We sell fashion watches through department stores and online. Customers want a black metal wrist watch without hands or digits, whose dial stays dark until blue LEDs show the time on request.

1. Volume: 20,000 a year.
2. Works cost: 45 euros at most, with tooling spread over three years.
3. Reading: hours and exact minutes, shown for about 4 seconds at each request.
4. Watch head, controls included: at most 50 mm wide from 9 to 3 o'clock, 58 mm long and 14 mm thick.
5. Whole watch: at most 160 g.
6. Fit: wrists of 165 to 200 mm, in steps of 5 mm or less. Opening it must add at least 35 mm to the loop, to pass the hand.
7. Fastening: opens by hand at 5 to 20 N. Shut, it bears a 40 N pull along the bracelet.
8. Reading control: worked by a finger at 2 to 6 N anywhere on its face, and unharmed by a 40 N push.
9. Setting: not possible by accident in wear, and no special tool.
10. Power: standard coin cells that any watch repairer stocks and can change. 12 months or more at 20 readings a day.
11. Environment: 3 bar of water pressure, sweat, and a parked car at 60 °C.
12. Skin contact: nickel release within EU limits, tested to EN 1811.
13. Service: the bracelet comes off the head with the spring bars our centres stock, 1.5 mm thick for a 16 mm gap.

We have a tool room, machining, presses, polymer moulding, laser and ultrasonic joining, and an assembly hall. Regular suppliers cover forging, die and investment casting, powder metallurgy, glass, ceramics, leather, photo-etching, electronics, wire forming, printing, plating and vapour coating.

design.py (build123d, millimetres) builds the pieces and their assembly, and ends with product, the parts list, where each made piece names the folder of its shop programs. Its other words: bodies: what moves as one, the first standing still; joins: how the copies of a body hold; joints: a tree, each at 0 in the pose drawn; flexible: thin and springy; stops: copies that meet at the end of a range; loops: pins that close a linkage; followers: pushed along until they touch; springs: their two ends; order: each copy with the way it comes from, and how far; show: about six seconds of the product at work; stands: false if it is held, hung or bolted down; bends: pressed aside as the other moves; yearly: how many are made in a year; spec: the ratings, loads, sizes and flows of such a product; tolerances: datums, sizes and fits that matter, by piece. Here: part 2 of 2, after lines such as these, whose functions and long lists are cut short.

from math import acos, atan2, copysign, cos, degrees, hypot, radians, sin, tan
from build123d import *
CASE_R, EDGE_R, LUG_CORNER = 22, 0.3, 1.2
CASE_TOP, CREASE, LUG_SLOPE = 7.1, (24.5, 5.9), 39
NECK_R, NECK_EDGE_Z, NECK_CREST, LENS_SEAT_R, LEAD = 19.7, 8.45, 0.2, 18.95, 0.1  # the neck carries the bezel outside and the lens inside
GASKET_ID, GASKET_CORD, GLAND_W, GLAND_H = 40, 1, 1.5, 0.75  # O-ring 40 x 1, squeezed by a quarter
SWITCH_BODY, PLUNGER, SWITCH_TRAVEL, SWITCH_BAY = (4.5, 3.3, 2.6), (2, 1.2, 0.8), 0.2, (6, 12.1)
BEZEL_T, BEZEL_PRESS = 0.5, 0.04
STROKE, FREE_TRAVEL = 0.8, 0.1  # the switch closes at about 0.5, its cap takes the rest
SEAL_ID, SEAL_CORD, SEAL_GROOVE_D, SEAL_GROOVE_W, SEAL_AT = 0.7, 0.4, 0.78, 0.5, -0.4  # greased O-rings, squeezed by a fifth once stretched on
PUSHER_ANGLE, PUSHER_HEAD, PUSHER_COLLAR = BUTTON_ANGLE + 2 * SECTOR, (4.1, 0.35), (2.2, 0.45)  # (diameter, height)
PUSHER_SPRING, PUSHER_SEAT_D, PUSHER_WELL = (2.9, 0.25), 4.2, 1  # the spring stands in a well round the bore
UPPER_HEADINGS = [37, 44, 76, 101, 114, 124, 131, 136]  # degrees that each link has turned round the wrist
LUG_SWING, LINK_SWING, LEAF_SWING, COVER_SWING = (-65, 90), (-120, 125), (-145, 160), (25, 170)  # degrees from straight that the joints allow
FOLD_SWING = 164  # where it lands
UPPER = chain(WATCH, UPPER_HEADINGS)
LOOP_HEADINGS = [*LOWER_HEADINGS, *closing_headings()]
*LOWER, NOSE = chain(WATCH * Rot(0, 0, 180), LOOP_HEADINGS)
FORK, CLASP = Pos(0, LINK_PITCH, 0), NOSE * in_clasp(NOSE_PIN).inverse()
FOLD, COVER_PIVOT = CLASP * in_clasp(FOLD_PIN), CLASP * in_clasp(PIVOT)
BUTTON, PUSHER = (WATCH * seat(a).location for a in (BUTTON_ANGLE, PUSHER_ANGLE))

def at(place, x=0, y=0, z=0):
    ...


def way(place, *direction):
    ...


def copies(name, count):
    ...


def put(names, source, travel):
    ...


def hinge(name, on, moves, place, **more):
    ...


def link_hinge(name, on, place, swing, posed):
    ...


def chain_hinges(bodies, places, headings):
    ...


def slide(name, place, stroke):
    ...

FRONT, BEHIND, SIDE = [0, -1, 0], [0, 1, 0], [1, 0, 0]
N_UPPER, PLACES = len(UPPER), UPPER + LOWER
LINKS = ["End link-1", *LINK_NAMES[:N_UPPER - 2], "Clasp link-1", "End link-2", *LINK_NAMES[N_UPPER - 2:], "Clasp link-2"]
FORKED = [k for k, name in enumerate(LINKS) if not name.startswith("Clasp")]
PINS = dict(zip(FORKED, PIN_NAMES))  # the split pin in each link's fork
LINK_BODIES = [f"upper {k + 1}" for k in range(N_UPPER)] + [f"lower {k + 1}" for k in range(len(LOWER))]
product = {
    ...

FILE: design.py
    "joins": [
        ["Bezel-1", "Case-1", "press"], ["Lens seal-1", "Case-1", "press"], ["Lens-1", "Lens seal-1", "press"], ["Centre disc-1", "Lens-1", "glue"],
        *[[part, "LED board-1", "solder"] for part in ("Switch-1", "Switch-2", "Negative contact-1", "Contact spring-1")],
        ["Insulator-1", "LED board-1", "glue"], ["Insulator-2", "LED board-1", "glue"], ["Baffle-1", "Module frame-1", "press"],
        ["Cushion-1", "Back-1", "glue"], ["Catch-1", "Clasp cover-1", "weld"],
        ["Switch cap-1", "Switch plunger-1", "press"], ["Switch cap-2", "Switch plunger-2", "press"],
        ["Stem clip-1", "Button-1", "snap"], ["Stem clip-2", "Setting pusher-1", "snap"],
        ["Spring bar-1", "Case-1", "snap"], ["Spring bar-2", "Case-1", "snap"], *[[bar, "Clasp cover-1", "snap"] for bar in copies("Clasp bar", 2)],  # their tips telescope into the holes
        ["Nose pin-1", "Inner leaf-1", "crimp"], ["Fold pin-1", "Inner leaf-1", "crimp"],  # the knuckles are closed on them
        *[[pin, LINKS[k], "press"] for k, pin in PINS.items()],  # each grips by its sprung end alone
    ],

    "joints": [
        slide("button", BUTTON, STROKE), slide("pusher", PUSHER, STROKE),
        slide("button switch", BUTTON, SWITCH_TRAVEL), slide("pusher switch", PUSHER, SWITCH_TRAVEL),
        *chain_hinges(LINK_BODIES[:N_UPPER], UPPER, UPPER_HEADINGS), *chain_hinges(LINK_BODIES[N_UPPER:], LOWER, LOOP_HEADINGS),
        link_hinge("inner leaf", LINK_BODIES[-1], NOSE, LEAF_SWING, LOOP_HEADINGS[-1] - LOOP_HEADINGS[-2]),
        link_hinge("cover", LINK_BODIES[N_UPPER - 1], UPPER[-1] * FORK, COVER_SWING, 360 - LOOP_HEADINGS[-1] - UPPER_HEADINGS[-1]),
        hinge("fold", "inner leaf", "middle leaf", FOLD, range=[0, FOLD_SWING], holds_by="hand"),  # the hand moves it by the cover; shut, the catch holds it
    ],
    "bends": [["Catch-1", "Inner leaf-1"]],
    "loops": [{"between": ["cover", "middle leaf"], "at": at(COVER_PIVOT), "axis": SIDE}],
    "stops": [
        {"joint": "button", "at": 0, "between": ["Stem clip-1", "Case-1"]}, {"joint": "button", "at": STROKE, "between": ["Button-1", "Case-1"]},
        {"joint": "pusher", "at": 0, "between": ["Stem clip-2", "Case-1"]}, {"joint": "pusher", "at": STROKE, "between": ["Setting pusher-1", "Case-1"]},
        *[{"joint": "fold", "at": end, "between": ["Middle leaf-1", "Inner leaf-1"]} for end in (0, FOLD_SWING)],
    ],
    "followers": [
        {"joint": "button switch", "between": ["Switch cap-1", "Button-1"], "toward": -1},
        {"joint": "pusher switch", "between": ["Switch cap-2", "Setting pusher-1"], "toward": -1},
    ],
    "springs": [
        {"copy": "Pusher spring-1", "from": ["case", at(BUTTON, z=-PUSHER_WELL)], "to": ["button", at(BUTTON, z=STROKE + PUSHER_COLLAR[1])]},
        {"copy": "Pusher spring-2", "from": ["case", at(PUSHER, z=-PUSHER_WELL)], "to": ["pusher", at(PUSHER, z=STROKE + PUSHER_COLLAR[1])]},
    ],
    "order": [
        put("Case-1", FRONT, 20), put("Lens seal-1", FRONT, 10), put("Lens-1", FRONT, 10), put("Bezel-1", FRONT, 10), put("Centre disc-1", FRONT, 10),
        put("Mask-1", BEHIND, 15), put("Diffuser-1", BEHIND, 15),
        {"group": "button", "steps": [put("Button-1", FRONT, 5), put("Button seal-1", way(BUTTON, 0, 0, -1), 4), put("Pusher spring-1", way(BUTTON, 0, 0, -1), 6)]},
        put("@button", way(BUTTON, 0, 0, 1), 8),
        {"group": "pusher", "steps": [put("Setting pusher-1", FRONT, 5), put("Pusher seal-1", way(PUSHER, 0, 0, -1), 4), put("Pusher spring-2", way(PUSHER, 0, 0, -1), 6)]},
        put("@pusher", way(PUSHER, 0, 0, 1), 8),
        put(copies("Stem clip", 2), BEHIND, 8),
        {"group": "module", "steps": [
            put("LED board-1", FRONT, 10), put(["Switch-1", "Switch plunger-1", "Switch-2", "Switch plunger-2"], BEHIND, 10),
            put(["Negative contact-1", "Contact spring-1"], BEHIND, 10), put("Switch cap-1", way(BUTTON, 0, 0, 1), 3), put("Switch cap-2", way(PUSHER, 0, 0, 1), 3),
            put(copies("Insulator", 2), BEHIND, 10), put("Module frame-1", BEHIND, 10),
            put("Baffle-1", FRONT, 10), put(copies("Board screw", 3), FRONT, 10)]},
        put("@module", BEHIND, 15), put("Cell-1", BEHIND, 10), put("Cell-2", BEHIND, 10),
        put("Cell retainer-1", BEHIND, 10), put(copies("Retainer screw", 3), BEHIND, 10),
        {"group": "back", "steps": [put("Back-1", BEHIND, 5), put("Cushion-1", FRONT, 5)]},
        put("Back gasket-1", BEHIND, 10), put("@back", BEHIND, 10), put(copies("Back screw", 4), BEHIND, 10),
        *[step for k, place in ((1, UPPER[0]), (2, LOWER[0])) for step in (
            {"group": f"end {k}", "steps": [put(f"End link-{k}", FRONT, 5), put(f"Spring bar-{k}", SIDE, 25)]}, put(f"@end {k}", way(place, 0, 1, 0), 8))],
        *[step for k in FORKED if k not in (0, N_UPPER) for step in (put(LINKS[k], way(PLACES[k], 0, 1, 0), 6), put(PINS[k - 1], SIDE, 25))],
        {"group": "cover", "steps": [put("Clasp cover-1", BEHIND, 5), put("Catch-1", way(CLASP, 0, 0, -1), 12)]},
        {"group": "clasp link", "steps": [put("Clasp link-1", BEHIND, 5), put("Clasp bar-1", SIDE, 25)]},
        {"group": "clasp", "steps": [
            put("Inner leaf-1", BEHIND, 5), put("Middle leaf-1", way(CLASP, 0, 0, 1), 8), put("Fold pin-1", SIDE, 25), put("Clasp bar-2", SIDE, 25),
            put("Clasp link-2", way(LOWER[-1], 0, -1, 0), 8), put("Nose pin-1", SIDE, 25),
            put("@cover", way(CLASP, 0, 0, 1), 12), put("@clasp link", way(UPPER[-1], 0, 0, -1), 10)]},
        put("@clasp", way(CLASP, 0, 0, 1), 12), put([PINS[N_UPPER - 2], PINS[FORKED[-1]]], SIDE, 25),
    ],
    "show": [
        {"move": {"button": STROKE}, "seconds": 0.5}, {"light": True, "seconds": 0.4}, {"move": {"button": 0}, "seconds": 0.4}, {"light": True, "seconds": 1.7},
        {"move": {"fold": 160}, "seconds": 1.5}, {"move": {"fold": 0}, "seconds": 1.5},
    ],
    "stands": False,
    "tolerances": {  # the bezel's press fit, and the floors of the O-rings' grooves
        "Case": {"features": [{"at": [NECK_R, 0, (CASE_TOP + NECK_EDGE_Z) / 2], "size": "js7"}, {"at": [(GASKET_ID + GASKET_CORD) / 2, 0, GLAND_H], "place": 0.03}]},
        "Bezel": {"features": [{"at": [NECK_R - BEZEL_PRESS / 2, 0, (NECK_EDGE_Z - CASE_TOP) / 2], "size": "JS7"}]},
        **{piece: {"features": [{"at": [0, 0, SEAL_AT], "d": SEAL_GROOVE_D, "size": "js8", "ra": 0.8}]} for piece in ("Button", "Setting pusher")},
    },
    "spec": {
        "size": [2 * CASE_R, None, None], "grams": 145, "volts": 6, "ip": 67,  # water resistant to 3 bar
        "work": [{"drive": "button", "by": "finger", "out": "button switch", "travel": SWITCH_TRAVEL, "newtons": 1.6}],
        "loads": [{"on": "End link-1", "newtons": 50, "way": way(UPPER[0], 0, 1, 0)}, {"on": "Button-1", "newtons": 50, "way": way(BUTTON, 0, 0, -1)}],
    },
}
